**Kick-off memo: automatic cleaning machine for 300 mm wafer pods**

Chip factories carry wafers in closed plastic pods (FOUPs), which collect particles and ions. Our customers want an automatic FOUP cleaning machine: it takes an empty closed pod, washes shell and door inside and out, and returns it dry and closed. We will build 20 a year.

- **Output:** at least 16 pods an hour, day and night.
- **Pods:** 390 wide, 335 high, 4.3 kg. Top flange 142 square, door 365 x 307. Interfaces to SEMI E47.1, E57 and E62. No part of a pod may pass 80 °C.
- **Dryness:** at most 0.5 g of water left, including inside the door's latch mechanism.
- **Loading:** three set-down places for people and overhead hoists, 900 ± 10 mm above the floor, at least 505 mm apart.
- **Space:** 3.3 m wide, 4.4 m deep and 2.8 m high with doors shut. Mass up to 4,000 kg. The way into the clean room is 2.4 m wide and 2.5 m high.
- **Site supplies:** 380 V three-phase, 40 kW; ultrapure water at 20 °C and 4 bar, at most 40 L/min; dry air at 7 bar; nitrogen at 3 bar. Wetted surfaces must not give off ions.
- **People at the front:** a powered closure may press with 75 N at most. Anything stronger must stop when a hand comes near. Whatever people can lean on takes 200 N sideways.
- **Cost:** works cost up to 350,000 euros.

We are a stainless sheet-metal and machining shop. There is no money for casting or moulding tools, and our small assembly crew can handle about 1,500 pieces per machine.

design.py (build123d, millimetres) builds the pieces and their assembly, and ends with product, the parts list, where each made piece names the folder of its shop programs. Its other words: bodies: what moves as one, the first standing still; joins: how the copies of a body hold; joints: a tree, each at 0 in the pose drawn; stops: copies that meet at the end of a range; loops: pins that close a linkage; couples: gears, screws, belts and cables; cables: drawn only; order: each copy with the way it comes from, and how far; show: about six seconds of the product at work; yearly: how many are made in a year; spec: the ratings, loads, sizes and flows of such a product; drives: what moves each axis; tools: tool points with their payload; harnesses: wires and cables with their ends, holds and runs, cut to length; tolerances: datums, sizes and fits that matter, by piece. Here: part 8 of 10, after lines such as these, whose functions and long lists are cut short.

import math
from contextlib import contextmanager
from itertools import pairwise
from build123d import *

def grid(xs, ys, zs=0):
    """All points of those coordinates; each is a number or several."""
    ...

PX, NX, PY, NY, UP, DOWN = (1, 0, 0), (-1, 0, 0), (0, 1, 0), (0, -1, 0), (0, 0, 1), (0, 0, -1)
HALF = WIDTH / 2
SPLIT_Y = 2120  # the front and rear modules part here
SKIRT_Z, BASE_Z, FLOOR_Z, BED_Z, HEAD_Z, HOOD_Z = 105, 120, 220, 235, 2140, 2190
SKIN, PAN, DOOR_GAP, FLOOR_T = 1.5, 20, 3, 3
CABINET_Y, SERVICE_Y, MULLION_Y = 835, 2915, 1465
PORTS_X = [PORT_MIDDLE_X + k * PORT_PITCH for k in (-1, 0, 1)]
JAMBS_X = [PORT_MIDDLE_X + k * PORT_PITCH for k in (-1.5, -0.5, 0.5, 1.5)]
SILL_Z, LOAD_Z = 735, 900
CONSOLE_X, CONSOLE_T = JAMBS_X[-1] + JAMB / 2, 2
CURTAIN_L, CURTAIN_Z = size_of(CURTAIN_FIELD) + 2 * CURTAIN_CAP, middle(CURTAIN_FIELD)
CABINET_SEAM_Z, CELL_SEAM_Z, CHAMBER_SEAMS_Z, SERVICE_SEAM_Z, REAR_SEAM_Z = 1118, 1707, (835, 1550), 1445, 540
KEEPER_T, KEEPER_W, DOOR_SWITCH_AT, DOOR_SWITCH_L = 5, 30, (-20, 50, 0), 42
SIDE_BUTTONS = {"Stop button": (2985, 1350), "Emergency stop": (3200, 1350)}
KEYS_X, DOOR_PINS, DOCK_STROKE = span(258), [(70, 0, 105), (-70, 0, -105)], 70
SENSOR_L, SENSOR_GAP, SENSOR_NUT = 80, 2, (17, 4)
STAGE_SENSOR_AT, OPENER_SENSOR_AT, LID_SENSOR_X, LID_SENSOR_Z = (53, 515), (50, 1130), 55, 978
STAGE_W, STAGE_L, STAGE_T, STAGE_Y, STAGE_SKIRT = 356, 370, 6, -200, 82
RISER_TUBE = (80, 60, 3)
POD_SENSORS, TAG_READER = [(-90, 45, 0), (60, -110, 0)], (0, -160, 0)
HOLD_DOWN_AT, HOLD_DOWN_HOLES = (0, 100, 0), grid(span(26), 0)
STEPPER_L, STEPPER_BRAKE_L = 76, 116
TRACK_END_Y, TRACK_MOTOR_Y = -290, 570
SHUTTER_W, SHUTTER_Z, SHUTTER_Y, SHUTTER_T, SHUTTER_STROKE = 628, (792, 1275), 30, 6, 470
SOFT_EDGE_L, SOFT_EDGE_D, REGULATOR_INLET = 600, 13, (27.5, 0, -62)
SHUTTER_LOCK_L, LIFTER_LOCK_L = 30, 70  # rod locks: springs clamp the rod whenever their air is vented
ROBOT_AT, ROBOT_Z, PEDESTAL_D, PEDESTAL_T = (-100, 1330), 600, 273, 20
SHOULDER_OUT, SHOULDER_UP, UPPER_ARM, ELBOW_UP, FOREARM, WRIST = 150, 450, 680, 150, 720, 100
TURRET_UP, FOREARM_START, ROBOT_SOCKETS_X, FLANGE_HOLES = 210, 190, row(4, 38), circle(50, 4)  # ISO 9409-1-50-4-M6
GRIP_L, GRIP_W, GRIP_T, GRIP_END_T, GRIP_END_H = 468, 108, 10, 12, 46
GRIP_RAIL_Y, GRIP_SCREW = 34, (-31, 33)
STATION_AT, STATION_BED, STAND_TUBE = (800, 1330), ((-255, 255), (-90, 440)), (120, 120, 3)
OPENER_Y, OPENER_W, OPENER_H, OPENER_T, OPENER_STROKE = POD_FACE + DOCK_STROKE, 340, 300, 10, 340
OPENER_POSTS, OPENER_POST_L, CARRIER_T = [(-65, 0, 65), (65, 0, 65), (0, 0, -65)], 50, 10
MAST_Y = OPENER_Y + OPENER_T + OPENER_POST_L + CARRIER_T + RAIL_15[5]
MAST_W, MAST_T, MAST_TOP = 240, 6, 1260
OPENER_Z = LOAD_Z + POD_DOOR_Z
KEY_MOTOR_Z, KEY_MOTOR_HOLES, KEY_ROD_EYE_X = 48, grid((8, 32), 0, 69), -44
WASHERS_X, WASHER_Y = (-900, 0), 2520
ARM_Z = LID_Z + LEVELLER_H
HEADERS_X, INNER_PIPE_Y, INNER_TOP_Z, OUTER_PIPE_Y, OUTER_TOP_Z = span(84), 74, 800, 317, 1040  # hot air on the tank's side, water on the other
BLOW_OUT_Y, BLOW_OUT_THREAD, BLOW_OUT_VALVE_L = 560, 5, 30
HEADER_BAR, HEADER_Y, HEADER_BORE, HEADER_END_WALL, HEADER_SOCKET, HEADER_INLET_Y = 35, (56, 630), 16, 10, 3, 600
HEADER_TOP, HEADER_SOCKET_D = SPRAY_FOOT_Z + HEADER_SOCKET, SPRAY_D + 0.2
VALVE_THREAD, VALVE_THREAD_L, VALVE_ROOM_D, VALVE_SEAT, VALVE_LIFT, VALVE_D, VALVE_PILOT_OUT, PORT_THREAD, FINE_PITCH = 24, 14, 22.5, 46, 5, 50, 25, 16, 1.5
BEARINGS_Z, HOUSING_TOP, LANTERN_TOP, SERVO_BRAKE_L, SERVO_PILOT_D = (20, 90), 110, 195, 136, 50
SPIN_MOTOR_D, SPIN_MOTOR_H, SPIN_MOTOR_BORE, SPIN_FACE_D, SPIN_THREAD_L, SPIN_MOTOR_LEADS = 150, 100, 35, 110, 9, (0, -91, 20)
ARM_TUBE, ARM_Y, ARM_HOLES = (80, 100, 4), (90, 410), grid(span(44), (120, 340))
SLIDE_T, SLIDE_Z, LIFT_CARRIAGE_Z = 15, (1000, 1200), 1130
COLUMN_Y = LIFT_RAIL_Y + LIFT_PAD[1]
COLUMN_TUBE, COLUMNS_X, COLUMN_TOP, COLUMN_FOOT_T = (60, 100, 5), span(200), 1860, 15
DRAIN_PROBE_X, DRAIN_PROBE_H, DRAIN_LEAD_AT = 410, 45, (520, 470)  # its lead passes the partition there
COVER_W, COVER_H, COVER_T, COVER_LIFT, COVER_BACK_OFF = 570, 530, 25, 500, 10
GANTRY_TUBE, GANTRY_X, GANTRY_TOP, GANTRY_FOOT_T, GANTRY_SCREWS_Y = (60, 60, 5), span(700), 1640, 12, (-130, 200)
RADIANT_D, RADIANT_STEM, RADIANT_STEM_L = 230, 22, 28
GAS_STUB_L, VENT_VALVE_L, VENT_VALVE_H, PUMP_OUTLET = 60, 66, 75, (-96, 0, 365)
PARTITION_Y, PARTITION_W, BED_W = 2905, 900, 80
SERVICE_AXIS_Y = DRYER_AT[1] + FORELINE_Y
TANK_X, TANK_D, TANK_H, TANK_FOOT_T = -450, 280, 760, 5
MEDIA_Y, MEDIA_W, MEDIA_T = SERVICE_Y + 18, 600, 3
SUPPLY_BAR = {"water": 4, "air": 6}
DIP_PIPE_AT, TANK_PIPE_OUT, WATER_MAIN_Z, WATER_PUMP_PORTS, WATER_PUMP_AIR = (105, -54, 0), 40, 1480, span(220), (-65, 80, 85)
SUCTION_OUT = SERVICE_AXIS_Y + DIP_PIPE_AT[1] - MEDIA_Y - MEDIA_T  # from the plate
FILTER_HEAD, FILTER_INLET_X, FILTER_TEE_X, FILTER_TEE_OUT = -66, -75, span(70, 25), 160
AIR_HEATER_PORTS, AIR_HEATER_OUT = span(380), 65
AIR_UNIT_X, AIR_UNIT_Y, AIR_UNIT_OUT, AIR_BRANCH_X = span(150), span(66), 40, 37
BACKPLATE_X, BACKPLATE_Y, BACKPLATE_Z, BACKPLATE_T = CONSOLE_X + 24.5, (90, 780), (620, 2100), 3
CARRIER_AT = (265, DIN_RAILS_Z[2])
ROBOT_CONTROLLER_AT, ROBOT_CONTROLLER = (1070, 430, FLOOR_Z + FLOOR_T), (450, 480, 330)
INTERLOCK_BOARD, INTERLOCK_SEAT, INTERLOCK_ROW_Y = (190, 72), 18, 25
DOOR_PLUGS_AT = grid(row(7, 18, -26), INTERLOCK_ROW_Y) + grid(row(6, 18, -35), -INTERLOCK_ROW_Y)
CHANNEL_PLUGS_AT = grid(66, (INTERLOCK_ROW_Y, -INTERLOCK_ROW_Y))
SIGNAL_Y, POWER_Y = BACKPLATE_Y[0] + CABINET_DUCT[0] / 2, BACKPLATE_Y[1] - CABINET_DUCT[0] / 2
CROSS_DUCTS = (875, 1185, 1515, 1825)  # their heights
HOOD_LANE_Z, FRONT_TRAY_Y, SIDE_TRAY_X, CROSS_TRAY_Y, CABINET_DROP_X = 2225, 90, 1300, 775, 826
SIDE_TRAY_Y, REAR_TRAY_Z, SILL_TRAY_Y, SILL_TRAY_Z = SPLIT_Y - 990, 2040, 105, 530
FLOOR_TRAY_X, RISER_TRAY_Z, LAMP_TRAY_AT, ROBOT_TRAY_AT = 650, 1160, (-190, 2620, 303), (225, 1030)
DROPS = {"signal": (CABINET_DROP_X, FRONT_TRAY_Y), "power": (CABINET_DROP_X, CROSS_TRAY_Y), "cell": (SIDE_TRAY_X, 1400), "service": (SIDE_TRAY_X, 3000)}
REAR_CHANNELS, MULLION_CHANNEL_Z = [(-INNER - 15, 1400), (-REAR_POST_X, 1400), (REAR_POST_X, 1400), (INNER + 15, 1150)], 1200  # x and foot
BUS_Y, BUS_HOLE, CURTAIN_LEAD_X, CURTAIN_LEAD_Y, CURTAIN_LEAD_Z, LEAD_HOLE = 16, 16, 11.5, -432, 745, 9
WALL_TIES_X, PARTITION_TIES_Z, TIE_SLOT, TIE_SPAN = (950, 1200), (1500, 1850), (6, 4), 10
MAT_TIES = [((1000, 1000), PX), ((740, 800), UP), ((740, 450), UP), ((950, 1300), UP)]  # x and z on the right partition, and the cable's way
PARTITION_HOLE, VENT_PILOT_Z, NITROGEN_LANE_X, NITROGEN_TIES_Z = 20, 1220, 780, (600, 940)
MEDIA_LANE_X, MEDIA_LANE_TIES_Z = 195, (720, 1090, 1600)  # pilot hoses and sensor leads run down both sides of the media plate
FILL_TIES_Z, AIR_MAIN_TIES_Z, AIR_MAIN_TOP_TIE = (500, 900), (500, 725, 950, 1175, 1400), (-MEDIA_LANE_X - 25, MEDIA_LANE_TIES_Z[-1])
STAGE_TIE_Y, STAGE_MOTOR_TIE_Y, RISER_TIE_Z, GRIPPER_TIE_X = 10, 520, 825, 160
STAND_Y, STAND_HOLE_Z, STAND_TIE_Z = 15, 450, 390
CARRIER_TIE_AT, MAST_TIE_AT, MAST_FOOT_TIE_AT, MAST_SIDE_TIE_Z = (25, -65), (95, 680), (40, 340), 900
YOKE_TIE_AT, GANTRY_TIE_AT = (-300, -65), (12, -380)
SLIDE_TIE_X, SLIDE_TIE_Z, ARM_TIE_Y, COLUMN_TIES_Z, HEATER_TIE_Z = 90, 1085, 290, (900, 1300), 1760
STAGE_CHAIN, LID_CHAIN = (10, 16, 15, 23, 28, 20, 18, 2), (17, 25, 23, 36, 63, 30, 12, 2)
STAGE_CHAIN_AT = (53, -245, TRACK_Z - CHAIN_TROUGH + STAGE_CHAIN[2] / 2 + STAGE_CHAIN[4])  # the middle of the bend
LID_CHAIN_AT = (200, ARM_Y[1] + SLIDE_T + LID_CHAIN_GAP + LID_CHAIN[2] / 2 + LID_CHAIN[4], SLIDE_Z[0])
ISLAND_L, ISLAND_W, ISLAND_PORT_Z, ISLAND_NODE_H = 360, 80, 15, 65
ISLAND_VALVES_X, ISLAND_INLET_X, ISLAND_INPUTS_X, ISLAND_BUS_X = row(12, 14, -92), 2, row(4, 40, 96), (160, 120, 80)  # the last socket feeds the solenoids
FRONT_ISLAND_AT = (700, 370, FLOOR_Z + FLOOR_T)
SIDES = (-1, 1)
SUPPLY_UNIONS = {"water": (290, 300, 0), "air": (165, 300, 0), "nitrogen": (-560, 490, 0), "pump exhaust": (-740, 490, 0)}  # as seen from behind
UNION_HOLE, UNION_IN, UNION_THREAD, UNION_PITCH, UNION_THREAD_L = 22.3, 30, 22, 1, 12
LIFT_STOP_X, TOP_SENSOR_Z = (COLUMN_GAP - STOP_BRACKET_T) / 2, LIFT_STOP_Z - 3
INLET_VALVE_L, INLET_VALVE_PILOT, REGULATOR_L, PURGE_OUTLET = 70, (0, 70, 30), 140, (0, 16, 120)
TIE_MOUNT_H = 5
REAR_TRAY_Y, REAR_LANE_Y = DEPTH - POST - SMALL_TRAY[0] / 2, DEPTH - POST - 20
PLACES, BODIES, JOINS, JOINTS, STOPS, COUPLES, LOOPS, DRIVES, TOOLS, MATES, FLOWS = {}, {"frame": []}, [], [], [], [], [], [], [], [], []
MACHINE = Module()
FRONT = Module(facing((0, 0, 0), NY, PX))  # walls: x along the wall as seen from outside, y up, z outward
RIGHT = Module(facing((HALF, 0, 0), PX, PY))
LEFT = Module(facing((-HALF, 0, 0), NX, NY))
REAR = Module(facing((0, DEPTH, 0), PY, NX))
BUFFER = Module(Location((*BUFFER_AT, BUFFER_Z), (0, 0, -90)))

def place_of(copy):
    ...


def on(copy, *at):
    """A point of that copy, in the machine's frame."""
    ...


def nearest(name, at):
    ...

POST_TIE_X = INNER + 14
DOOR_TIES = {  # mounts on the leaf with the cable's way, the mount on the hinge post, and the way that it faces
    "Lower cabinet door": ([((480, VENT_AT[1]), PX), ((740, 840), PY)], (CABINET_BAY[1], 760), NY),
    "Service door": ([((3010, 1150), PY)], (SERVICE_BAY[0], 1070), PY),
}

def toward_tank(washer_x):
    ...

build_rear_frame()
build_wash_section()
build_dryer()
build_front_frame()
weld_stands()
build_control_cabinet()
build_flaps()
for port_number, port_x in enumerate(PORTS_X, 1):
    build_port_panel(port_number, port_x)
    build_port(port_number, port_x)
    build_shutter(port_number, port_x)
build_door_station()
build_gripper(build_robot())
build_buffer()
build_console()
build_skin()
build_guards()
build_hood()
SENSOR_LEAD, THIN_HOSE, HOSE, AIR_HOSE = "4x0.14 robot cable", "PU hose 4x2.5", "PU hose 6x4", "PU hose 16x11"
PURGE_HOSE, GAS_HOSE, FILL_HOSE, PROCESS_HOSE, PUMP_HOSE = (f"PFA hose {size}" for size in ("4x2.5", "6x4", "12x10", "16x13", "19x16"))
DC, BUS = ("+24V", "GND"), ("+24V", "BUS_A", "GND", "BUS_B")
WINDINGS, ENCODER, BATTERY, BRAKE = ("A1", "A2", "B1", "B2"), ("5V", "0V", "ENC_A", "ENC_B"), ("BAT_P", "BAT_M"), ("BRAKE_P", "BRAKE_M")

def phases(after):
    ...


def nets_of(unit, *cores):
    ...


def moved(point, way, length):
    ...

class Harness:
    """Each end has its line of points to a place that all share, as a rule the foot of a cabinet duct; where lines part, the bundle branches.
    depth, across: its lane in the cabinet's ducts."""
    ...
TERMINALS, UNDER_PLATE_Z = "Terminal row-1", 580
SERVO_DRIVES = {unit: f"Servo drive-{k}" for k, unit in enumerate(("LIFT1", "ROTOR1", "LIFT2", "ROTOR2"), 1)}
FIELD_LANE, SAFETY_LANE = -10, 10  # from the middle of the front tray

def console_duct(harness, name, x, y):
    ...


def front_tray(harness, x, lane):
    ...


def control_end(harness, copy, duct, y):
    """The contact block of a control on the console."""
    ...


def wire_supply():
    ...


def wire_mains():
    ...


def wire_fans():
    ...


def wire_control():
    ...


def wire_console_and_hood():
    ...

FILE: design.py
def wire_interlocks():
    lane_y, sill_z, rear_z, mullion_x = 33, SILL_TRAY_Z + 30, REAR_TRAY_Z + 25, round(place_of("Cable channel-1").X) + 14
    doors = range(1, len(DOOR_PLUGS_AT) + 1)

    def plug(harness, name, ref, place):
        y, z = CARRIER_AT[0] + place[0], CARRIER_AT[1] + place[1]
        return harness.end(name, [(BACKPLATE_X + INTERLOCK_SEAT, y, z), *harness.cross_duct(y, z, 1 if place[1] > 0 else -1)], board="Interlock board-1", ref=ref, keyed="numbered sleeves")

    for k, (channel, supply, place) in enumerate(zip("AB", DC, CHANNEL_PLUGS_AT)):
        with Harness(f"Door channel {channel}", depth=66, across=12) as link:
            inputs = link.terminal("inputs", "Safety relay-1", 1 - 2 * k, -24, pitch=4)
            link.wires(plug(link, "board", f"J{14 + k}", place), inputs, 0.25, 0.4, [*(f"DOOR{door}_{channel}" for door in doors), supply])
    with Harness("Interlocks", depth=66, across=12) as safety:
        def sill_tray(x):
            return [(x, safety.y, sill_z), *safety.riser(sill_z)]

        def side_tray(drop, z):
            return [*grid(*DROPS[drop], (z, HOOD_LANE_Z)), *front_tray(safety, SIDE_TRAY_X, SAFETY_LANE)]

        def door_line(x, y, z):
            """From the bend behind a door switch's plug."""
            if z < SILL_Z and x < CONSOLE_X:
                return [(x, y, sill_z + 20), *sill_tray(x + 80)]
            if y < CABINET_Y:
                return [(x, lane_y, z + 35), *console_duct(safety, "Upper", x, lane_y)] if z > CABINET_SEAM_Z else [(1000, y, z), (930, safety.y, sill_z), *safety.riser(sill_z)]
            if y < SPLIT_Y:
                channel = grid(mullion_x, MULLION_Y, (z + 110, 2060)) if z < 2000 else []
                return [(x, y, z + 45), *channel, *side_tray("cell", 2130)]
            if x > SIDE_TRAY_X - 100:
                return [(x, y, z + 45), *grid(REAR_CHANNELS[-1][0], REAR_LANE_Y, (z + 200, 1900)), (SIDE_TRAY_X, 3130, rear_z), *side_tray("service", rear_z)]
            channel_x = min((at for at, _ in REAR_CHANNELS), key=lambda at: abs(at - x))
            return [(x, y, z + 45), *grid(channel_x, REAR_LANE_Y, (z + 125, rear_z)), (SIDE_TRAY_X, REAR_LANE_Y, rear_z), *side_tray("service", rear_z)]

        console_stop, key = (control_end(safety, copy, "Lower", lane_y) for copy in ("Emergency stop-1", "Key switch-1"))
        safety.cable(safety.terminal("key inputs", "Safety relay-1", 1, 30, pitch=4), key, "4x0.25 cable", 0.01, ["SERVICE_TEST", "SERVICE_MODE", "RESET_TEST", "RESET"])
        for k, place in zip(doors, DOOR_PLUGS_AT):
            nose, bend = (on(f"Door switch-{k}", 0, 0, -z) for z in (DOOR_SWITCH_L, DOOR_SWITCH_L + 70))
            switch = safety.end(f"door {k}", [nose, bend, *door_line(*bend)], on=f"Door switch-{k}", by="M12 4", keyed="numbered sleeves")
            safety.cable(plug(safety, f"door {k} plug", f"J{k}", place), switch, "4x0.25 cable", 0.03, ["+24V_DOORS", f"DOOR{k}_B", "GND", f"DOOR{k}_A"])
        (((tie_y, tie_z), _),), (post_y, post_z), _ = DOOR_TIES["Service door"]
        off, wall_y = TIE_MOUNT_H + 4.5, PARTITION_Y + SKIN + 4.5
        x, y = HALF - SKIN - off, post_y + off
        loop = [(x, tie_y, tie_z + 100), safety.tie("hinge", (x, tie_y, tie_z), free=530), (x, tie_y, tie_z - 40), (x - 10, tie_y + 20, 900), (POST_TIE_X, y + 10, 900), (POST_TIE_X, y, post_z - 40),
                safety.tie("post", (POST_TIE_X, y, post_z)), (POST_TIE_X, y, 1150), (SIDE_TRAY_X, y, 1250), (SIDE_TRAY_X, wall_y, 1400),
                *[safety.tie(f"partition {k + 1}", (SIDE_TRAY_X, wall_y, z), "Right partition") for k, z in enumerate(PARTITION_TIES_Z)], (SIDE_TRAY_X, wall_y, 1930), *side_tray("service", rear_z)]
        stop, side_stop = (safety.end(f"side {name.lower()}", [*grid(HALF - 25, at, (z - 10, z - 60)), *loop], on=f"{name}-2", by="ferrule", row=PX, pitch=4) for name, (at, z) in SIDE_BUTTONS.items())
        safety.cable(safety.terminal("stop input", "Safety relay-1", -1, 50, pitch=4), stop, "2x0.25 cable", 0.01, ["STOP_2_TEST", "STOP_2"])
        for k, button in enumerate((console_stop, side_stop), 1):
            safety.cable(safety.terminal(f"emergency inputs {k}", "Safety relay-1", -1, 18 * k - 2, pitch=4), button, "4x0.25 cable", 0.01, [f"EMO{k}_{core}" for core in ("TEST_A", "A", "TEST_B", "B")])
    for k, (name, side, nets) in enumerate((("Emitter", 1, ("CURTAIN_TEST", "CURTAIN_RANGE")), ("Receiver", -1, ("CURTAIN_B", "CURTAIN_A")))):
        with Harness(f"{name} lead", depth=56, across=12) as curtain:
            x = JAMBS_X[-k] + side * CURTAIN_LEAD_X
            line = [*grid(x, CURTAIN_LEAD_Y, (CURTAIN_Z - CURTAIN_L / 2, CURTAIN_LEAD_Z)), *grid(x, curtain.y, (CURTAIN_LEAD_Z, sill_z)), *curtain.riser(sill_z)]
            inputs = curtain.terminal("inputs", "Safety relay-1", 1, 20 + 24 * k, pitch=4)
            curtain.cable(inputs, curtain.end("curtain", line, on=f"Light curtain-{k + 1}", by="lead"), "4x0.25 cable", 0.2, [DC[0], nets[0], DC[1], nets[1]])


LANES = {"servos": (-34, 238), "heaters": (35, 238), "dryer": (-12, 234), "air": (4, 230), "signals": (16, 230), "lamps": (30, 262), "dock": (-36, 262), "steppers": (-16, 258)}  # in the floor trays
RISER_LANE_Y, OVER_REAR_TRAY_Z, PARTITION_PASS_Z = PARTITION_Y + 22, REAR_TRAY_Z + 72, 275
REAR_ISLAND, FRONT_ISLAND = "Valve island-1", "Valve island-2"


def in_lane(lane, y, z=None):
    return (FLOOR_TRAY_X + LANES[lane][0], y, z or LANES[lane][1])


def from_floor(harness, lane):
    """Out of the floor tray, through the wall and up into the cabinet."""
    z = 325 - LANES[lane][0] // 2
    return [in_lane(lane, 1020), in_lane(lane, 860, z), in_lane(lane, harness.y, z), *harness.riser(z)]


def from_riser(lane, z):
    return [in_lane(lane, RISER_LANE_Y, z), *(in_lane(lane, y, PARTITION_PASS_Z) for y in (RISER_LANE_Y, 2840)), in_lane(lane, 2740)]


def rear_tray(lane, x, y):
    """From under the rear ceiling over the tray's edge, along it, and down the riser."""
    lane_x, lane_y, z = in_lane(lane, 0)[0], REAR_TRAY_Y - 6 + LANES[lane][0] // 2, REAR_TRAY_Z + 16
    return [*grid(x, (y, lane_y), OVER_REAR_TRAY_Z), *grid((x + 120, lane_x - 220), lane_y, z), *grid((lane_x - 100, lane_x), lane_y, OVER_REAR_TRAY_Z), *from_riser(lane, OVER_REAR_TRAY_Z)]


def island_line(island, x, reach):
    return [on(island, x, -ISLAND_W / 2 - out, ISLAND_PORT_Z) for out in (0, reach)]


def sensor_lead(harness, inputs, name, near, *line):
    """From the proximity sensor near that point, along the line."""
    copy = nearest("Proximity sensor", near)
    harness.cable(inputs, harness.port(name.lower(), copy, [on(copy, 0, 0, -SENSOR_L), near, *line], "lead"), SENSOR_LEAD, 0.02, [DC[0], name.upper().replace(" ", "_"), DC[1]])


def reed_lead(harness, inputs, name, cylinder, line, by="lead"):
    """The two reed switches on a cylinder's barrel share one lead."""
    harness.cable(inputs, harness.port("reed switches", cylinder, line, by), SENSOR_LEAD, 0.02, [DC[0], *nets_of(name, "IN", "OUT")])


def wire_stage(harness, number, at, valve, inputs, trunk):
    """The hold-down, the pod sensors and the tag reader under one stage; valve, inputs: their lines at the island."""
    z, lane_x = LOAD_Z - 33, 100

    def line(x, y):
        return [tuple(at.point(p)) for p in ((x, y, z), *([(lane_x, y, z), (lane_x, 60, z)] if x > 0 else [(x + 25, y, z)]), (0, 60, z))] + trunk

    harness.hoses(harness.port("hold down valve", FRONT_ISLAND, valve), harness.port("hold down", f"Hold down actuator-{number}", line(19, HOLD_DOWN_AT[1])), THIN_HOSE, 2)
    node = harness.port("inputs", FRONT_ISLAND, inputs, "spring", row=PY, pitch=2.2, fitted_in_place=True)
    for copy, (x, y, _), r in ((f"Pod sensor-{2 * number - 1}", POD_SENSORS[0], 6), (f"Pod sensor-{2 * number}", POD_SENSORS[1], 6), (f"Tag reader-{number}", TAG_READER, 9)):
        first, second = nets_of(copy.upper().replace(" ", "_").replace("-", ""), "A", "B")
        harness.cable(node, harness.port(copy.lower(), copy, line(x + r, y), "lead"), SENSOR_LEAD, 0.05, [DC[0], second, DC[1], first])

def wire_ports():
    rise_y, tray_z = SILL_TRAY_Y + 60, SILL_TRAY_Z + 10
    for k, x in enumerate(PORTS_X):
        with Harness(f"Port {k + 1}", after=f"Stage chain-{k + 1}") as port:
            reach, lane_y, cylinder = 76 + 12 * k, SILL_TRAY_Y - 22 + 16 * k, f"Shutter cylinder-{k + 1}"
            lane_x, _, foot_z = island_line(FRONT_ISLAND, 0, reach)[1]
            foot = (lane_x, rise_y, foot_z)

            def to_island(x, y):
                if k == len(PORTS_X) - 1:
                    return [(x, y, 640), (lane_x, rise_y, 585), foot]
                return [(x, y, 660), (x, lane_y, 600), *grid((x + 60, lane_x - 90), lane_y, tray_z), (lane_x, lane_y + 10, 610), (lane_x, rise_y, 610), foot]

            chain = port.chain("chain", f"Stage chain-{k + 1}", STAGE_CHAIN, (x + RISER_TUBE[0] / 2 + 7, STAGE_Y + STAGE_TIE_Y, STAGE_CHAIN_AT[2] + STAGE_CHAIN[4]), "Stage riser")
            (moving_x, _, moving_z), (fixed_x, _, fixed_z) = chain[0], chain[-1]
            trunk = [*grid((x, moving_x), STAGE_Y + 60, moving_z), *chain, (fixed_x, 190, fixed_z), *to_island(fixed_x, 190)]
            wire_stage(port, k + 1, MACHINE.sub(Pos(x, STAGE_Y, 0)), *([*island_line(FRONT_ISLAND, at, reach), foot] for at in (ISLAND_VALVES_X[8 + k], ISLAND_INPUTS_X[1 + k])), trunk)
            valve = port.port("shutter valve", FRONT_ISLAND, [*island_line(FRONT_ISLAND, ISLAND_VALVES_X[4 + k], reach), foot])
            lower = [on(cylinder, out, 0, -SHUTTER_LOCK_L - SHUTTER_STROKE - 42) for out in (13.5, 50)]
            barrel = [on(cylinder, 16, 0, -170), port.grip("barrel", on(cylinder, 16, 0, -250), tie=cylinder), on(cylinder, 16, 0, -330), on(cylinder, 50, 0, -450), lower[1]]
            lock = [on(cylinder, *p) for p in (*grid((10, 50), 30, -SHUTTER_LOCK_L / 2), (50, 30, -90))]
            upper = [on(cylinder, *REGULATOR_INLET), moved(on(cylinder, *REGULATOR_INLET), DOWN, 45)]
            drop = [(*lower[1][:2], 620), *(point for point in to_island(*lower[1][:2]) if point[0] != lower[1][0])]
            for name, line, kind in (("shutter down", upper + barrel, HOSE), ("shutter up", lower, HOSE), ("rod lock", lock + barrel, THIN_HOSE)):
                port.hoses(valve, port.port(name, cylinder, line + drop), kind)
            reed_lead(port, "inputs", f"SHUTTER{k + 1}", cylinder, [*(on(cylinder, *p) for p in ((0, 11, -470), (0, 45, -470), (50, 25, -560))), *drop])
            sensor_lead(port, "inputs", f"Stage {k + 1} home", (fixed_x, STAGE_SENSOR_AT[1], 660), (fixed_x, 260, 710), (fixed_x, 190, 710), *to_island(fixed_x, 190))
    with Harness("Stage motors", depth=50, across=-8) as motors:
        out, z, lead_z = motors.terminal("drive", "Stepper drive-1", -1, -8, pitch=3.5, then=[SILL_TRAY_Z + 35, *motors.riser(SILL_TRAY_Z + 35)]), SILL_TRAY_Z + 35, SILL_Z - 8
        for k, x in enumerate(PORTS_X, 1):
            line = [*grid(x, (TRACK_MOTOR_Y + STEPPER_L - 16, 552), lead_z), (x, 532, lead_z + 3), motors.grip(f"track {k}", (x, STAGE_MOTOR_TIE_Y, lead_z + 3), tie=f"Track plate-{k}"), (x, 470, lead_z + 3),
                    (x, motors.y, 615), (x + 110, motors.y, z), *motors.riser(z)]
            motors.cable(out, motors.port(f"motor {k}", f"Stage motor-{k}", line, "lead"), "8x0.34 screened cable", 2.8, nets_of(f"STAGE{k}", *WINDINGS, *ENCODER))


def wire_station():
    at, floor_z = MACHINE.sub(Location((*STATION_AT, 0), (0, 0, -90))), BED_Z + 18

    def points(*places):
        return [tuple(at.point(p)) for p in places]

    with Harness("Dock", after="@door station") as dock:
        def from_island(x):
            port, lane = island_line(FRONT_ISLAND, x, 46)
            return [port, lane, (lane[0], 600, lane[2])]

        def to_island(y):
            return [in_lane("dock", y), in_lane("dock", 700), from_island(0)[-1]]

        face, hang_y = STAND_Y - STAND_TUBE[1] / 2, RISER_TUBE[2] - RISER_TUBE[1] / 2 + 6
        moving, fixed = points((0, hang_y, RISER_TIE_Z), (0, face - 6, STAND_TIE_Z))
        trunk = [*points((0, hang_y, LOAD_Z - 33)), dock.tie("riser", moving, "Stage riser", free=475), *points((0, hang_y, 700), (0, STAND_Y, STAND_HOLE_Z + 30), (0, face - 6, STAND_HOLE_Z)), dock.tie("stand", fixed, "Station stand"),
                 *points((0, face - 6, 305)), in_lane("dock", STATION_AT[1], 305), *to_island(1220)]
        wire_stage(dock, len(PORTS_X) + 1, at, from_island(ISLAND_VALVES_X[3]), from_island(ISLAND_INPUTS_X[0]), trunk)
        valve = dock.port("dock valve", FRONT_ISLAND, from_island(ISLAND_VALVES_X[0]))
        for name, z in (("dock back", -8), ("dock forth", -DOCK_STROKE - 42)):
            line = [on("Dock cylinder-1", out, 0, z) for out in (13.5, 55)]
            dock.hoses(valve, dock.port(name, "Dock cylinder-1", [*line, *grid(FLOOR_TRAY_X, line[1][1], (650, 340)), *to_island(1150)]), THIN_HOSE)
        line = [on("Dock cylinder-1", out, 0, -60) for out in (11, 55)]
        reed_lead(dock, "inputs", "DOCK", "Dock cylinder-1", [*line, *grid(FLOOR_TRAY_X, line[1][1], (650, 340)), *to_island(1150)])
    with Harness("Cell motors", POWER_Y, 62, -25) as motors:
        out = motors.terminal("drive", "Stepper drive-1", -1, 35, pitch=3.5, then=[UNDER_PLATE_Z, *motors.riser(UNDER_PLATE_Z)])

        def over_bed(y):
            return [(850, y, floor_z), (730, y, 300), in_lane("steppers", y, 300), in_lane("steppers", y - 110), *from_floor(motors, "steppers")]

        x, y, z = on("Opener motor-1", 0, 35, 10 - STEPPER_BRAKE_L)
        line = [(x, y, z), (x - 70, y, z), (x - 70, y + 40, floor_z), *over_bed(y + 40)]
        motors.cable(out, motors.port("opener", "Opener motor-1", line, "lead"), "10x0.34 screened cable", 2.8, nets_of("OPENER", *WINDINGS, *ENCODER, *BRAKE))
        (carrier_x, carrier_z), (mast_x, mast_z), (foot_y, foot_z) = CARRIER_TIE_AT, MAST_TIE_AT, MAST_FOOT_TIE_AT
        lead_y, lead_z, carrier_y, mast_y, side_x = OPENER_Y + OPENER_T + 22, OPENER_Z + KEY_MOTOR_Z, OPENER_Y + OPENER_T + OPENER_POST_L - 2.5, MAST_Y - 2.5, MAST_W / 2 + 2.5
        ties = points((carrier_x, carrier_y, OPENER_Z + carrier_z), (mast_x, mast_y, mast_z), (side_x, MAST_Y + foot_y, foot_z))
        line = [*points((40, lead_y, lead_z), (70, lead_y, lead_z), (70, carrier_y - 5, lead_z - 20), (carrier_x, carrier_y, OPENER_Z - 25)), motors.tie("carrier", ties[0], "Opener carrier", free=560, after="Opener carrier-1"),
                *points((carrier_x, carrier_y, 570), (mast_x, mast_y, 570)), motors.tie("mast", ties[1], "Opener mast"), *points((mast_x, mast_y, mast_z + 40), (side_x + 10, mast_y, mast_z + 80), (side_x, MAST_Y + foot_y, mast_z + 40)),
                motors.tie("mast foot", ties[2], "Opener mast"), *points((side_x, MAST_Y + foot_y, floor_z)), *over_bed(ties[2][1])]
        motors.cable(out, motors.port("key", "Key motor-1", line, "lead"), "8x0.14 robot cable", 1, nets_of("KEY", *WINDINGS, *ENCODER))
        (home_x, home_z), behind_y = OPENER_SENSOR_AT, MAST_Y + 100
        sensor_lead(motors, out, "Opener home", *points((home_x, behind_y, home_z), (side_x + 10, behind_y, home_z - 60), (side_x, MAST_Y + foot_y, MAST_SIDE_TIE_Z + 60)),
                    motors.tie("mast side", *points((side_x, MAST_Y + foot_y, MAST_SIDE_TIE_Z)), "Opener mast"), *line[line.index(ties[2]):])
        line = [*from_robot(ROBOT_SOCKETS_X[-1], 25), in_lane("steppers", ROBOT_TRAY_AT[1] + 25, 305), *from_floor(motors, "steppers")[1:]]
        motors.cable(out, motors.port("gripper", "Robot base-1", line, "M12 8"), "8x0.34 screened cable", 2, nets_of("GRIPPER", *WINDINGS, *ENCODER))


def from_robot(socket_x, lane):
    """From under the connector box to the end of the robot's tray."""
    x, y, lane_y, z = ROBOT_AT[0] + socket_x, ROBOT_AT[1] - 178, ROBOT_TRAY_AT[1] + lane, FLOOR_Z + 12
    return [*grid(x, y, (ROBOT_Z + 35, 440)), (x + 30, lane_y, 310), *grid((x + 180, 420), lane_y, z), (550, lane_y, 305)]


def wire_robot():
    """Each power cable has the nine phases of three motors, their brakes' pair and earth."""
    for k, (name, kind, amps) in enumerate((("power", "12x1 screened cable", 5.5), ("wrist power", "12x1 screened cable", 2.5), ("signals", "12x0.25 screened cable", 0.5))):
        with Harness(f"Robot {name}") as robot:
            x, z, lane = 1120 - 60 * k, 305 + 22 * k, 15 * k - 27
            turn = (FLOOR_TRAY_X, 720, z)
            controller = robot.port("controller", "Robot controller-1", [*grid(x, (ROBOT_CONTROLLER_AT[1] + ROBOT_CONTROLLER[1] / 2, 825), z), (830, 745, z), turn], "M23 12", keyed="coded inserts")
            base = robot.port("base", "Robot base-1", [*from_robot(ROBOT_SOCKETS_X[k], lane), (turn[0], ROBOT_TRAY_AT[1] + lane, z), turn], "M23 12", keyed="coded inserts")
            robot.cable(controller, base, kind, amps)
    with Harness("Gripper lead") as lead:  # from the arm's own user wiring
        def behind(*places):
            return [on("Gripper plate-1", *p) for p in places]

        tie, motor_x = lead.tie("plate", *behind((GRIPPER_TIE_X, 0, -3.2)), "Gripper plate"), GRIP_L / 2 + 36
        flange = lead.port("flange", "Robot flange-1", [*behind((31.5, 0, -7), (80, 0, -7), (120, 0, -3.2)), tie], "lead")
        motor = lead.port("motor", "Gripper motor-1", [*behind((motor_x, GRIP_SCREW[0] + 21, GRIP_SCREW[1]), (motor_x, 35, GRIP_SCREW[1]), (motor_x, 35, -8), (GRIPPER_TIE_X + 35, 0, -3.2)), tie], "JST XH 8", row=PX)
        lead.cable(flange, motor, "8x0.25 cable", 2, nets_of("GRIPPER", *WINDINGS, *ENCODER))


def wire_washers():
    with Harness("Servos", POWER_Y, 62, -6) as servos:
        down, purge = from_floor(servos, "servos"), on("Nitrogen regulator-1", *PURGE_OUTLET)
        for k, (x, side) in enumerate(zip(WASHERS_X, SIDES), 1):
            lift, rotor = (servos.terminal(f"{name} drive {k}", SERVO_DRIVES[f"{name.upper()}{k}"], -1, pitch=3) for name in ("lift", "rotor"))
            nitrogen = servos.port("nitrogen", "Nitrogen regulator-1", [purge, moved(purge, UP, 90), in_lane("servos", 3000, 780), *from_riser("servos", 900), *down])
            chain_x, slide_y, top_z = x + side * LID_CHAIN_AT[0], WASHER_Y + ARM_Y[1] + SLIDE_T / 2, SLIDE_Z[1] + 7
            chain = servos.chain(f"chain {k}", f"Lid chain-{k}", LID_CHAIN, (chain_x, slide_y + SLIDE_T / 2 + 7, SLIDE_TIE_Z), "Lift slide")
            arm_y, arm_z = WASHER_Y + ARM_TIE_Y, ARM_Z + ARM_TUBE[1] + 6.5
            trunk = [(x, arm_y - 90, arm_z), servos.tie(f"arm {k}", (x, arm_y, arm_z), "Lid arm"), (x, arm_y + 40, arm_z), (x, slide_y, top_z), servos.tie(f"slide {k}", (x + side * SLIDE_TIE_X, slide_y, top_z), "Lift slide", after=f"Lift slide-{k}"),
                     (chain_x - side * 40, slide_y, top_z), (*chain[0][:2], top_z - 40), *chain, *rear_tray("servos", *chain[-1][:2]), *down]
            for lead, z, mm2, amps, nets in (("power", -0.55 * SERVO_BRAKE_L, 0.5, 2.8, [*phases(f"LIFT{k}"), "PE", *nets_of(f"LIFT{k}", *BRAKE)]),
                                             ("encoder", 25.2 - SERVO_BRAKE_L, 0.25, 0.2, nets_of(f"LIFT{k}", *ENCODER, *BATTERY))):
                start = on(f"Lift motor-{k}", 0, 39, z)
                way = rear_tray("servos", x, start[1] + 70) + down
                servos.cable(lift, servos.port(f"lift {lead} {k}", f"Lift motor-{k}", [start, (*way[0][:2], start[2]), *way], "lead"), f"6x{mm2} screened cable", amps, nets)
            start = on(f"Rotor motor-{k}", *SPIN_MOTOR_LEADS)
            motor = servos.port(f"rotor motor {k}", f"Rotor motor-{k}", [start, moved(start, PY, 45), *trunk], "lead")
            servos.cable(rotor, motor, "4x0.5 screened robot cable", 4.5, [*phases(f"ROTOR{k}"), "PE"])
            servos.cable(rotor, motor, "6x0.25 screened robot cable", 0.2, nets_of(f"ROTOR{k}", *ENCODER, *BATTERY))
            line = [*(on(f"Spindle housing-{k}", 0, y, 5) for y in (-73, -120)), (x + 110, arm_y - 190, arm_z + 10), *trunk]
            servos.hoses(nitrogen, servos.port(f"purge {k}", f"Spindle housing-{k}", line), PURGE_HOSE)


def wire_heaters():
    for name, across, offset, gland, kind, amps in (("Tank heater", 6, -95, (0, 0, 100), "4x10 cable", 27.4), ("Air heater", -8, 40, (0, 130, 112), "4x1.5 cable", 4.6)):
        with Harness(f"{name} supply", POWER_Y, 60, across) as heaters:
            out = heaters.terminal("switches", "Heater relay-1", 1, offset, pitch=8 if name == "Air heater" else 11)
            for k in range(1, len(PLACES[name]) + 1):
                line = [on(f"{name}-{k}", *gland)]
                if name == "Air heater":  # tied behind the lift column, clear of the carriage
                    x, y, side = WASHERS_X[k - 1], WASHER_Y + COLUMN_Y + COLUMN_TUBE[1] + 5, toward_tank(WASHERS_X[k - 1])
                    tie = heaters.tie(f"column {k}", (x + side * COLUMNS_X[1], y, HEATER_TIE_Z), "Lift column")
                    line += [moved(line[0], UP, 190), (tie[0] + side * 40, y + 10, HEATER_TIE_Z - 120), moved(tie, DOWN, 40)]
                else:
                    line += [moved(line[0], UP, 480), (TANK_X, SERVICE_AXIS_Y, REAR_TRAY_Z - 100)]
                heater = heaters.port(f"heater {k}", f"{name}-{k}", [*line, *rear_tray("heaters", *line[-1][:2]), *from_floor(heaters, "heaters")], "lead")
                heaters.cable(out, heater, kind, amps, [*phases(f"{name.split()[0].upper()}{k}"), "PE"])
    with Harness("Lamps, mats and pump", POWER_Y, 36, 14) as lamps:
        down, (_, lane_y, lane_z), wall_y = from_floor(lamps, "lamps"), moved(LAMP_TRAY_AT, UP, 12), PARTITION_Y - 5
        out, dryer = (lamps.terminal(name, "Heater relay-1", 1, offset, pitch=6) for name, offset in (("switches", -30), ("dryer switches", 85)))
        for k in range(1, len(PLACES["Infrared lamp"]) + 1):
            x, y, z = on(f"Infrared lamp-{k}", 0, 0, -10)
            line = [(x, y, z), *grid(x, (y, lane_y + 15), z - 25), (x + 60, lane_y + 15, lane_z), in_lane("lamps", lane_y + 15, lane_z), in_lane("lamps", lane_y - 100), *down]
            lamps.cable(out, lamps.port(f"lamp {k}", f"Infrared lamp-{k}", line, "lead"), "3x0.75 silicone cable", 2.2, [phases(f"LAMP{k}")[k % 3], "F6_N", "PE"])
        level, upper, lower, roof = (lamps.tie(f"partition {k}", (x, wall_y, z), "Right partition") for k, ((x, z), _) in enumerate(MAT_TIES, 1))
        foot = [moved(lower, DOWN, 40), (lower[0], wall_y - 30, 350), in_lane("lamps", 2800, 310), in_lane("lamps", 2700), *down]
        for k in (1, 2):
            x, y, z = on(f"Heater mat-{k}", 20, 0, 6)
            line = [(x, y, z), (x, wall_y - 90, z), *([(x - 70, wall_y - 25, level[2]), moved(level, PX, 40), (upper[0], wall_y, level[2])] if x > level[0] else [(upper[0], wall_y, z - 50)]), *foot]
            lamps.cable(out, lamps.port(f"mat {k}", f"Heater mat-{k}", line, "lead"), "3x0.75 silicone cable", 1.8, [phases(f"MAT{k}")[2 * k - 2], "F6_N", "PE"])
            stem, bend = (on(f"Radiant heater-{k}", 0, 0, -RADIANT_STEM_L - reach) for reach in (0, 50))
            way = [(roof[0], wall_y - 70, bend[2]), moved(roof, UP, 40), *grid((roof[0], upper[0]), wall_y, level[2])] if bend[2] > roof[2] else [(upper[0] + 40, wall_y - 40, bend[2]), moved(upper, DOWN, 110)]
            lamps.cable(dryer, lamps.port(f"radiant heater {k}", f"Radiant heater-{k}", [stem, bend, *way, *foot], "lead"), "3x0.75 silicone cable", 1.1, [phases(f"RADIANT{k}")[k], "F6_N", "PE"])
        x, y, z = on("Vacuum pump-1", 110, -65, 285)
        line = [(x, y, z), *grid(x, RISER_LANE_Y, (z, BED_Z + 5)), (760, RISER_LANE_Y, BED_Z + 5), *from_riser("lamps", PARTITION_PASS_Z)[1:], *down]
        lamps.cable(dryer, lamps.port("pump", "Vacuum pump-1", line, "C13", row=PX), "3x0.75 cable", 2.5, [phases("PUMP")[0], "F6_N", "PE"])


def lay_hose(name, kind, start, stop, line, ties=(), to="Media plate", laid=REAR_ISLAND, **ends):
    """One hose from copy to copy, tied at those points of its line."""
    with Harness(name, after=laid) as hose:
        for k, at in enumerate(ties, 1):
            hose.tie(f"tie {k}", at, to)
        hose.hoses(hose.port("inlet", start, line[:-1], **ends), hose.port("outlet", stop, line[:-3:-1], **ends), kind)


def on_media_plate(x, z, out):
    return on("Media plate-1", x, z - BED_Z, out)


def supply_union(medium):
    return f"Supply union-{list(SUPPLY_UNIONS).index(medium) + 1}"


def header_inlet(washer_x, medium):
    """The header, and the mouth of its port."""
    at = (washer_x + toward_tank(washer_x) * HEADERS_X[medium == "air"], WASHER_Y + HEADER_INLET_Y, HEADER_TOP)
    return nearest("Spray header", at), at


def pipe_water():
    start, fill = on("Inlet valve-1", 0, 0, INLET_VALVE_L), on("Fill pipe-1", 0, 0, 0)
    ties, (low, high) = [on_media_plate(TANK_X - start[0], z, 6) for z in FILL_TIES_Z], (on_media_plate(TANK_X - start[0], z, 30) for z in (start[2], fill[2] + 80))
    lay_hose("Tank fill", FILL_HOSE, "Inlet valve-1", "Fill pipe-1", [start, low, moved(ties[0], DOWN, 40), moved(ties[1], UP, 40), high, moved(fill, UP, 80), fill], ties, laid="Inlet valve-1")
    dip, (inlet, outlet) = on("Dip pipe-1", 0, 0, 0), (on("Water pump-1", 0, y, SUCTION_OUT) for y in WATER_PUMP_PORTS)
    lay_hose("Pump suction", PUMP_HOSE, "Dip pipe-1", "Water pump-1", [dip, moved(dip, UP, 60), inlet])
    lay_hose("Pump delivery", PUMP_HOSE, "Water pump-1", "Water filter-1", [outlet, (*outlet[:2], WATER_MAIN_Z), on("Water filter-1", FILTER_INLET_X, FILTER_HEAD, SUCTION_OUT)])
    for k, (x, tee_x) in enumerate(zip(WASHERS_X, FILTER_TEE_X[::-1]), 1):
        (header, port), tee = header_inlet(x, "water"), on("Water filter-1", tee_x, FILTER_HEAD, FILTER_TEE_OUT)
        ties = grid(x + toward_tank(x) * COLUMNS_X[1], WASHER_Y + COLUMN_Y + COLUMN_TUBE[1] + 8, COLUMN_TIES_Z[::-1])
        line = [tee, (ties[0][0] + toward_tank(x) * 130, *tee[1:]), (ties[0][0], ties[0][1] + 6, tee[2]), moved(ties[0], UP, 20), moved(ties[1], DOWN, 110), moved(port, UP, 160), port]
        lay_hose(f"Rinse water {k}", PROCESS_HOSE, "Water filter-1", header, line, ties, "Lift column")


def pipe_dry_air():
    unit = "Air service unit-1"
    start, (inlet, outlet), (down, up) = on(supply_union("air"), 0, 0, -UNION_IN), (on(unit, x, 0, AIR_UNIT_OUT) for x in AIR_UNIT_X), (on(unit, AIR_BRANCH_X, y, AIR_UNIT_OUT) for y in AIR_UNIT_Y)
    low, *ties = (on_media_plate(TANK_X - start[0], z, 8) for z in (start[2], *AIR_MAIN_TIES_Z))
    top = on_media_plate(*AIR_MAIN_TOP_TIE, 8)
    line = [start, low, (*low[:2], top[2] - 170), moved(top, DOWN, 40), moved(top, UP, 40), (top[0], *inlet[1:]), inlet]
    lay_hose("Air main", AIR_HOSE, supply_union("air"), unit, line, [*ties, top], laid="Tank breather-1", after="Inlet valve-1")
    lay_hose("Rear air", "PU hose 10x7", unit, REAR_ISLAND, [up, moved(up, UP, 100), *island_line(REAR_ISLAND, ISLAND_INLET_X, 20)[::-1]])
    for k, x in enumerate(WASHERS_X, 1):
        (header, port), (hot, cold) = header_inlet(x, "air"), (on(f"Air heater-{k}", 0, y, AIR_HEATER_OUT) for y in AIR_HEATER_PORTS)
        feed = [outlet] if x < TANK_X else [down, moved(down, DOWN, 130)]
        lay_hose(f"Heater feed {k}", AIR_HOSE, unit, f"Air heater-{k}", [*feed, (cold[0], *feed[-1][1:]), moved(cold, UP, 30), cold])
        line = [hot, moved(hot, DOWN, 140), (x + toward_tank(x) * 170, port[1], 660), moved(port, UP, 80), port]
        lay_hose(f"Hot air {k}", PROCESS_HOSE, f"Air heater-{k}", header, line)
        port, valve = on(header, 0, BLOW_OUT_Y, HEADER_BAR / 2), on(f"Blow-out valve-{k}", 0, 0, BLOW_OUT_VALVE_L)
        lay_hose(f"Blow-out air {k}", GAS_HOSE, header, f"Blow-out valve-{k}", [port, moved(port, UP, BLOW_OUT_VALVE_L + 70), moved(valve, UP, 70), valve])


def pipe_dryer():
    start, valve = on("Nitrogen regulator-1", 0, 0, REGULATOR_L), on("Vent valve-1", 0, 0, VENT_VALVE_L)
    ties = grid(NITROGEN_LANE_X, PARTITION_Y + SKIN + 3, NITROGEN_TIES_Z)
    line = [start, *grid((start[0], NITROGEN_LANE_X), 3060, start[2]), (NITROGEN_LANE_X, RISER_LANE_Y, start[2]), moved(ties[0], DOWN, 25), moved(ties[1], UP, 30), *grid(valve[0], 2975, (valve[2] - 70, valve[2])), valve]
    lay_hose("Vent gas", GAS_HOSE, "Nitrogen regulator-1", "Vent valve-1", line, ties, "Right partition", "Nitrogen regulator-1")
    start, union = on("Vacuum pump-1", *PUMP_OUTLET), on(supply_union("pump exhaust"), 0, 0, -UNION_IN)
    line = [start, moved(start, UP, 110), (start[0] - 40, 3180, 830), (union[0], 3180, 830), (union[0], 3180, union[2]), union]
    lay_hose("Pump exhaust", PROCESS_HOSE, "Vacuum pump-1", supply_union("pump exhaust"), line, laid="Nitrogen regulator-1")


def wire_air():
    with Harness("Front air") as front:
        start, inlet = on(REAR_ISLAND, ISLAND_INPUTS_X[-1], ISLAND_W / 2, ISLAND_PORT_Z), island_line(FRONT_ISLAND, ISLAND_INLET_X, 100)
        front.hoses(front.port("rear", REAR_ISLAND, [start, *rear_tray("air", *start[:2]), in_lane("air", 760)], after=REAR_ISLAND),
                    front.port("front", FRONT_ISLAND, [*inlet, moved(inlet[1], PY, 80), (FLOOR_TRAY_X - 22, 550, 240), in_lane("air", 660), in_lane("air", 760)]), "PU hose 10x7")
    with Harness("Dryer air") as dryer:
        gather = on(REAR_ISLAND, ISLAND_VALVES_X[2], -130, 150)
        vent, lifter, closer, vacuum = (dryer.port(f"{name} valve", REAR_ISLAND, [*island_line(REAR_ISLAND, x, 90), gather, *rear_tray("dryer", *gather[:2])]) for name, x in zip(("vent", "lifter", "closer", "vacuum"), ISLAND_VALVES_X))
        up = [in_lane("dryer", 2480, 310), in_lane("dryer", 2580), from_riser("dryer", 0)[-1]]
        lower = [on("Lifting cylinder-1", 0, y, -LIFTER_LOCK_L - COVER_LIFT - 89) for y in (-27, -75)]
        for name, line in (("lift", lower), ("lower", [*(on("Lifting cylinder-1", 0, y, -LIFTER_LOCK_L - 16) for y in (-27, -75)), lower[1]])):
            dryer.hoses(lifter, dryer.port(name, "Lifting cylinder-1", [*line, (560, 2420, 310), *up]), HOSE)
        x, y, z = on("Closing cylinder-1", -37.75, 0, 22)
        yoke, post = on("Cover yoke-1", YOKE_TIE_AT[0], 4.5, YOKE_TIE_AT[1]), on("Gantry post-1", GANTRY_TUBE[0] / 2 + 4.5, *GANTRY_TIE_AT)
        line = [(x, y, z), (x - 60, y, z), (*yoke[:2], z), dryer.tie("yoke", yoke, "Cover yoke", free=1060), (*yoke[:2], 370), (*post[:2], 370), dryer.tie("post", post, "Gantry post"), *grid(post[0], (post[1], 2400), post[2] + 70), *up]
        dryer.hoses(closer, dryer.port("closer", "Closing cylinder-1", line, after="Closing cylinder-1"), THIN_HOSE, 2)
        line = [on("Vacuum valve-1", 0, y, 185) for y in (-31, -130)]
        dryer.hoses(vacuum, dryer.port("vacuum", "Vacuum valve-1", [*line, in_lane("dryer", 3010, 1270), *from_riser("dryer", 1380)]), THIN_HOSE)
        x, y, z = on("Vent valve-1", 0, VENT_VALVE_H, VENT_VALVE_L / 2)
        dryer.hoses(vent, dryer.port("vent", "Vent valve-1", [(x, y, z), *grid(x, (y, 3010), VENT_PILOT_Z), in_lane("dryer", 3010, 1390), *from_riser("dryer", 1500)]), THIN_HOSE)


def wire_islands():
    def socket(island, k):
        return [on(island, ISLAND_BUS_X[k], 0, ISLAND_NODE_H + out) for out in (0, 100)]

    nets = ("+24V", "VALVES_A", "GND", "VALVES_B")
    with Harness("Front island bus", depth=34, across=12) as bus:
        z = SILL_TRAY_Z + 30
        way = [(FRONT_ISLAND_AT[0], SILL_TRAY_Y + 47, z), (bus.x - 20, SILL_TRAY_Y + 47, z), *bus.riser(z + 50)]
        bus.cable(bus.terminal("controller", "Controller-1", -1, 25), bus.port("island", FRONT_ISLAND, socket(FRONT_ISLAND, 0) + way, "M12 4", keyed="plug and socket"), "4x0.25 screened cable", 1.7, nets)
        solenoids = bus.port("solenoids", FRONT_ISLAND, socket(FRONT_ISLAND, 2) + way, "M12 5")
        bus.cable(bus.terminal("safety outputs", "Safety relay-1", 1, -40, pitch=4), solenoids, "2x0.5 cable", 0.6, nets_of("FRONT_SOLENOIDS", "P", "M"))
    with Harness("Service signals", POWER_Y, 34, -18) as bay:
        line, front = socket(REAR_ISLAND, 0), socket(FRONT_ISLAND, 1)
        way = rear_tray("signals", *line[1][:2])
        bay.cable(bay.port("rear island", REAR_ISLAND, line + way, "M12 4"),
                  bay.port("front island", FRONT_ISLAND, [*front, in_lane("signals", 560, 310), in_lane("signals", 660), way[-1]], "M12 4", keyed="plug and socket"), "4x0.25 screened cable", 0.9, nets)
        first = island_line(REAR_ISLAND, ISLAND_INPUTS_X[3], 50)
        gauge_inputs = bay.port("gauge inputs", REAR_ISLAND, [*first, (*line[1][:2], first[1][2]), *way], "spring", row=PX, pitch=3, fitted_in_place=True)
        x, y, z = on("Vacuum gauge-1", 0, 0, -85)
        gauge = bay.port("gauge", "Vacuum gauge-1", [(x, y, z), *grid(x, y + 80, (z, z + 80)), (x, 2980, z + 80), in_lane("signals", 2980, z + 80), *from_riser("signals", z + 180)], "M8 4")
        bay.cable(gauge_inputs, gauge, "4x0.25 cable", 0.05, [DC[0], "PRESSURE_0V", DC[1], "PRESSURE"])
        (x, z), probe = DRAIN_LEAD_AT, on("Resistivity probe-1", 0, 0, DRAIN_PROBE_H)
        line = [probe, moved(probe, UP, 70), *grid(x, (WASHER_Y + 110, 2990), z), in_lane("signals", 2990, z + 60), *from_riser("signals", z + 160)]
        bay.cable(gauge_inputs, bay.port("drain probe", "Resistivity probe-1", line, "M8 4"), "2x0.25 cable", 0.02, [DC[0], "RESISTIVITY"])
        line = [*(on("Lifting cylinder-1", 0, y, -COVER_LIFT - 50) for y in (-25, -110)), (560, 2450, 350), in_lane("signals", 2500, 320), in_lane("signals", 2600), way[-1]]
        reed_lead(bay, gauge_inputs, "COVER", "Lifting cylinder-1", line, "M8 3")
        level = max(CROSS_DUCTS) + bay.across
        safety = bay.terminal("safety relay", "Safety relay-1", 1, 20, pitch=4, then=[level, *bay.riser(level), *from_floor(bay, "signals")[::-1], way[-1]])
        port, out = socket(REAR_ISLAND, 2)
        solenoids = bay.port("solenoids", REAR_ISLAND, [port, out, (*out[:2], way[0][2] - 60), (*way[0][:2], way[0][2] - 20), *way], "M12 5")
        bay.cable(safety, solenoids, "4x0.5 cable", 0.6, [*nets_of("REAR_SOLENOIDS", "P", "M"), *nets_of("AIR_ON", "P", "M")])
        for k in range(1, len(WASHERS_X) + 1):
            (x, y, z), lane_z = on(f"Tub probe-{k}", 0, 0, -10), LAMP_TRAY_AT[2] + 12
            probe = bay.port(f"tub probe {k}", f"Tub probe-{k}", [*grid(x, y, (z, z - 50)), (x + 60, y, lane_z), in_lane("signals", y, lane_z), in_lane("signals", y + 100), way[-1]], "lead")
            bay.cable(gauge_inputs, probe, SENSOR_LEAD, 0.01, nets_of(f"TUB{k}_PT100", "A", "B", "C"))
            bay.cable(safety, probe, "2x0.25 cable", 0.01, nets_of(f"TUB{k}_LIMIT", "TEST", "OK"))


def wire_media():
    """Pilot air and sensor leads run from the rear island down each side of the media plate."""
    for k, (x, valves_x, level) in enumerate(zip(WASHERS_X, (ISLAND_VALVES_X[10], ISLAND_VALVES_X[6]), (1870, 1812)), 1):
        with Harness(f"Washer {k} lines", after="Inlet valve-1") as lines:
            side = toward_tank(x)

            def lane(*heights, out=6):
                return [on_media_plate(side * MEDIA_LANE_X, z, out) for z in heights]

            def from_island(at):
                port, below = island_line(REAR_ISLAND, at, 20)
                return [port, below, on_media_plate(TANK_X - port[0], level, 6), *lane(level, 1700)]

            for number, at in enumerate(lane(*MEDIA_LANE_TIES_Z), 1):
                lines.tie(f"tie {number}", at, "Media plate")
            pilots = lines.port("pilots", REAR_ISLAND, from_island(valves_x))
            inputs = lines.port("inputs", REAR_ISLAND, from_island(ISLAND_INPUTS_X[side > 0]), "spring", row=PX, pitch=2.2, fitted_in_place=True)
            low = [*lane(540, out=WASHER_Y + HEADER_Y[1] + VALVE_PILOT_OUT - MEDIA_Y - MEDIA_T), *lane(540, out=35), *lane(620, 1700)]
            for medium in SUPPLY_BAR:
                valve = nearest("Header valve", header_inlet(x, medium)[1])
                port = on(valve, 0, VALVE_D / 2, VALVE_PILOT_OUT)
                lines.hoses(pilots, lines.port(f"{medium} valve", valve, [port, (*port[:2], low[0][2]), *low]), THIN_HOSE)
            behind, = lane(LID_SENSOR_Z, out=190)
            sensor_lead(lines, inputs, f"Lid {k} shut", (x + side * LID_SENSOR_X, *behind[1:]), behind, *lane(LID_SENSOR_Z, 1700))
            behind, = lane(TOP_SENSOR_Z, out=200)
            sensor_lead(lines, inputs, f"Lid {k} limit", (x + side * LIFT_STOP_X, *behind[1:]), behind, *lane(TOP_SENSOR_Z, 1700))
            if side > 0:
                probe, leak, dump = on("Level switch-1", 0, 0, 60), on("Leak sensor-1", 0, 0, 14), on("Air service unit-1", 62, AIR_UNIT_Y[1], AIR_UNIT_OUT)
                lines.cable(inputs, lines.port("probe", "Level switch-1", [probe, moved(probe, UP, 100), *lane(probe[2] + 100, 1700)], "M12 8"), "7x0.25 cable", 0.05, [*DC, "LEVEL_LOW", "LEVEL_HIGH", *nets_of("PT100", "A", "B", "C")])
                lines.cable(inputs, lines.port("leak", "Leak sensor-1", [leak, *grid(leak[0], (leak[1], MEDIA_Y + 45), BED_Z - 6), (leak[0], MEDIA_Y + 45, 320), *lane(420, 1700)], "lead"), SENSOR_LEAD, 0.02, [DC[0], "LEAK", DC[1]])
                leak = on("Leak sensor-2", 0, 0, 14)
                lines.cable(inputs, lines.port("bay leak", "Leak sensor-2", [leak, moved(leak, UP, 80), *lane(420, 1700)], "lead"), SENSOR_LEAD, 0.02, [DC[0], "BAY_LEAK", DC[1]])
                lines.cable(inputs, lines.port("dump valve", "Air service unit-1", [dump, moved(dump, UP, 40), *lane(dump[2] + 40, 1700)], "lead"), "2x0.25 cable", 0.1, nets_of("AIR_ON", "P", "M"))
            else:
                pump, inlet = on("Water pump-1", *WATER_PUMP_AIR), on("Inlet valve-1", *INLET_VALVE_PILOT)
                lines.hoses(pilots, lines.port("pump", "Water pump-1", [pump, moved(pump, UP, 50), *lane(pump[2] + 130, 1700)]), HOSE)
                lines.hoses(pilots, lines.port("inlet valve", "Inlet valve-1", [inlet, (*inlet[:2], low[0][2]), *low]), THIN_HOSE)


wire_supply()
wire_mains()
wire_fans()
wire_control()
wire_console_and_hood()
wire_interlocks()
wire_ports()
wire_station()
wire_robot()
wire_washers()
wire_heaters()
pipe_water()
pipe_dry_air()
pipe_dryer()
wire_air()
wire_islands()
wire_media()

# ---------------------------------------------------------------- show


def reach(radius, height, tilt=-90):
    """The arm's angles with the wrist at that radius and height; tilt is 0 with the gripper hanging, -90 with it level."""
    out, up, forearm = radius - SHOULDER_OUT, height - ROBOT_Z - SHOULDER_UP, math.hypot(FOREARM, ELBOW_UP)
    far = math.hypot(out, up)
    lean = math.atan2(out, up) - math.acos((UPPER_ARM ** 2 + far ** 2 - forearm ** 2) / (2 * UPPER_ARM * far))
    dip = math.atan2(UPPER_ARM * math.cos(lean) - up, out - UPPER_ARM * math.sin(lean)) + math.atan2(ELBOW_UP, FOREARM)
    return {"robot shoulder": round(math.degrees(lean), 1), "robot elbow": round(math.degrees(dip - lean), 1), "robot wrist": round(tilt - math.degrees(dip), 1)}


TO_WASHER = Vector(WASHERS_X[1] - ROBOT_AT[0], WASHER_Y - ROBOT_AT[1])
WASHER_BEARING = round(math.degrees(math.atan2(TO_WASHER.X, TO_WASHER.Y)), 1)
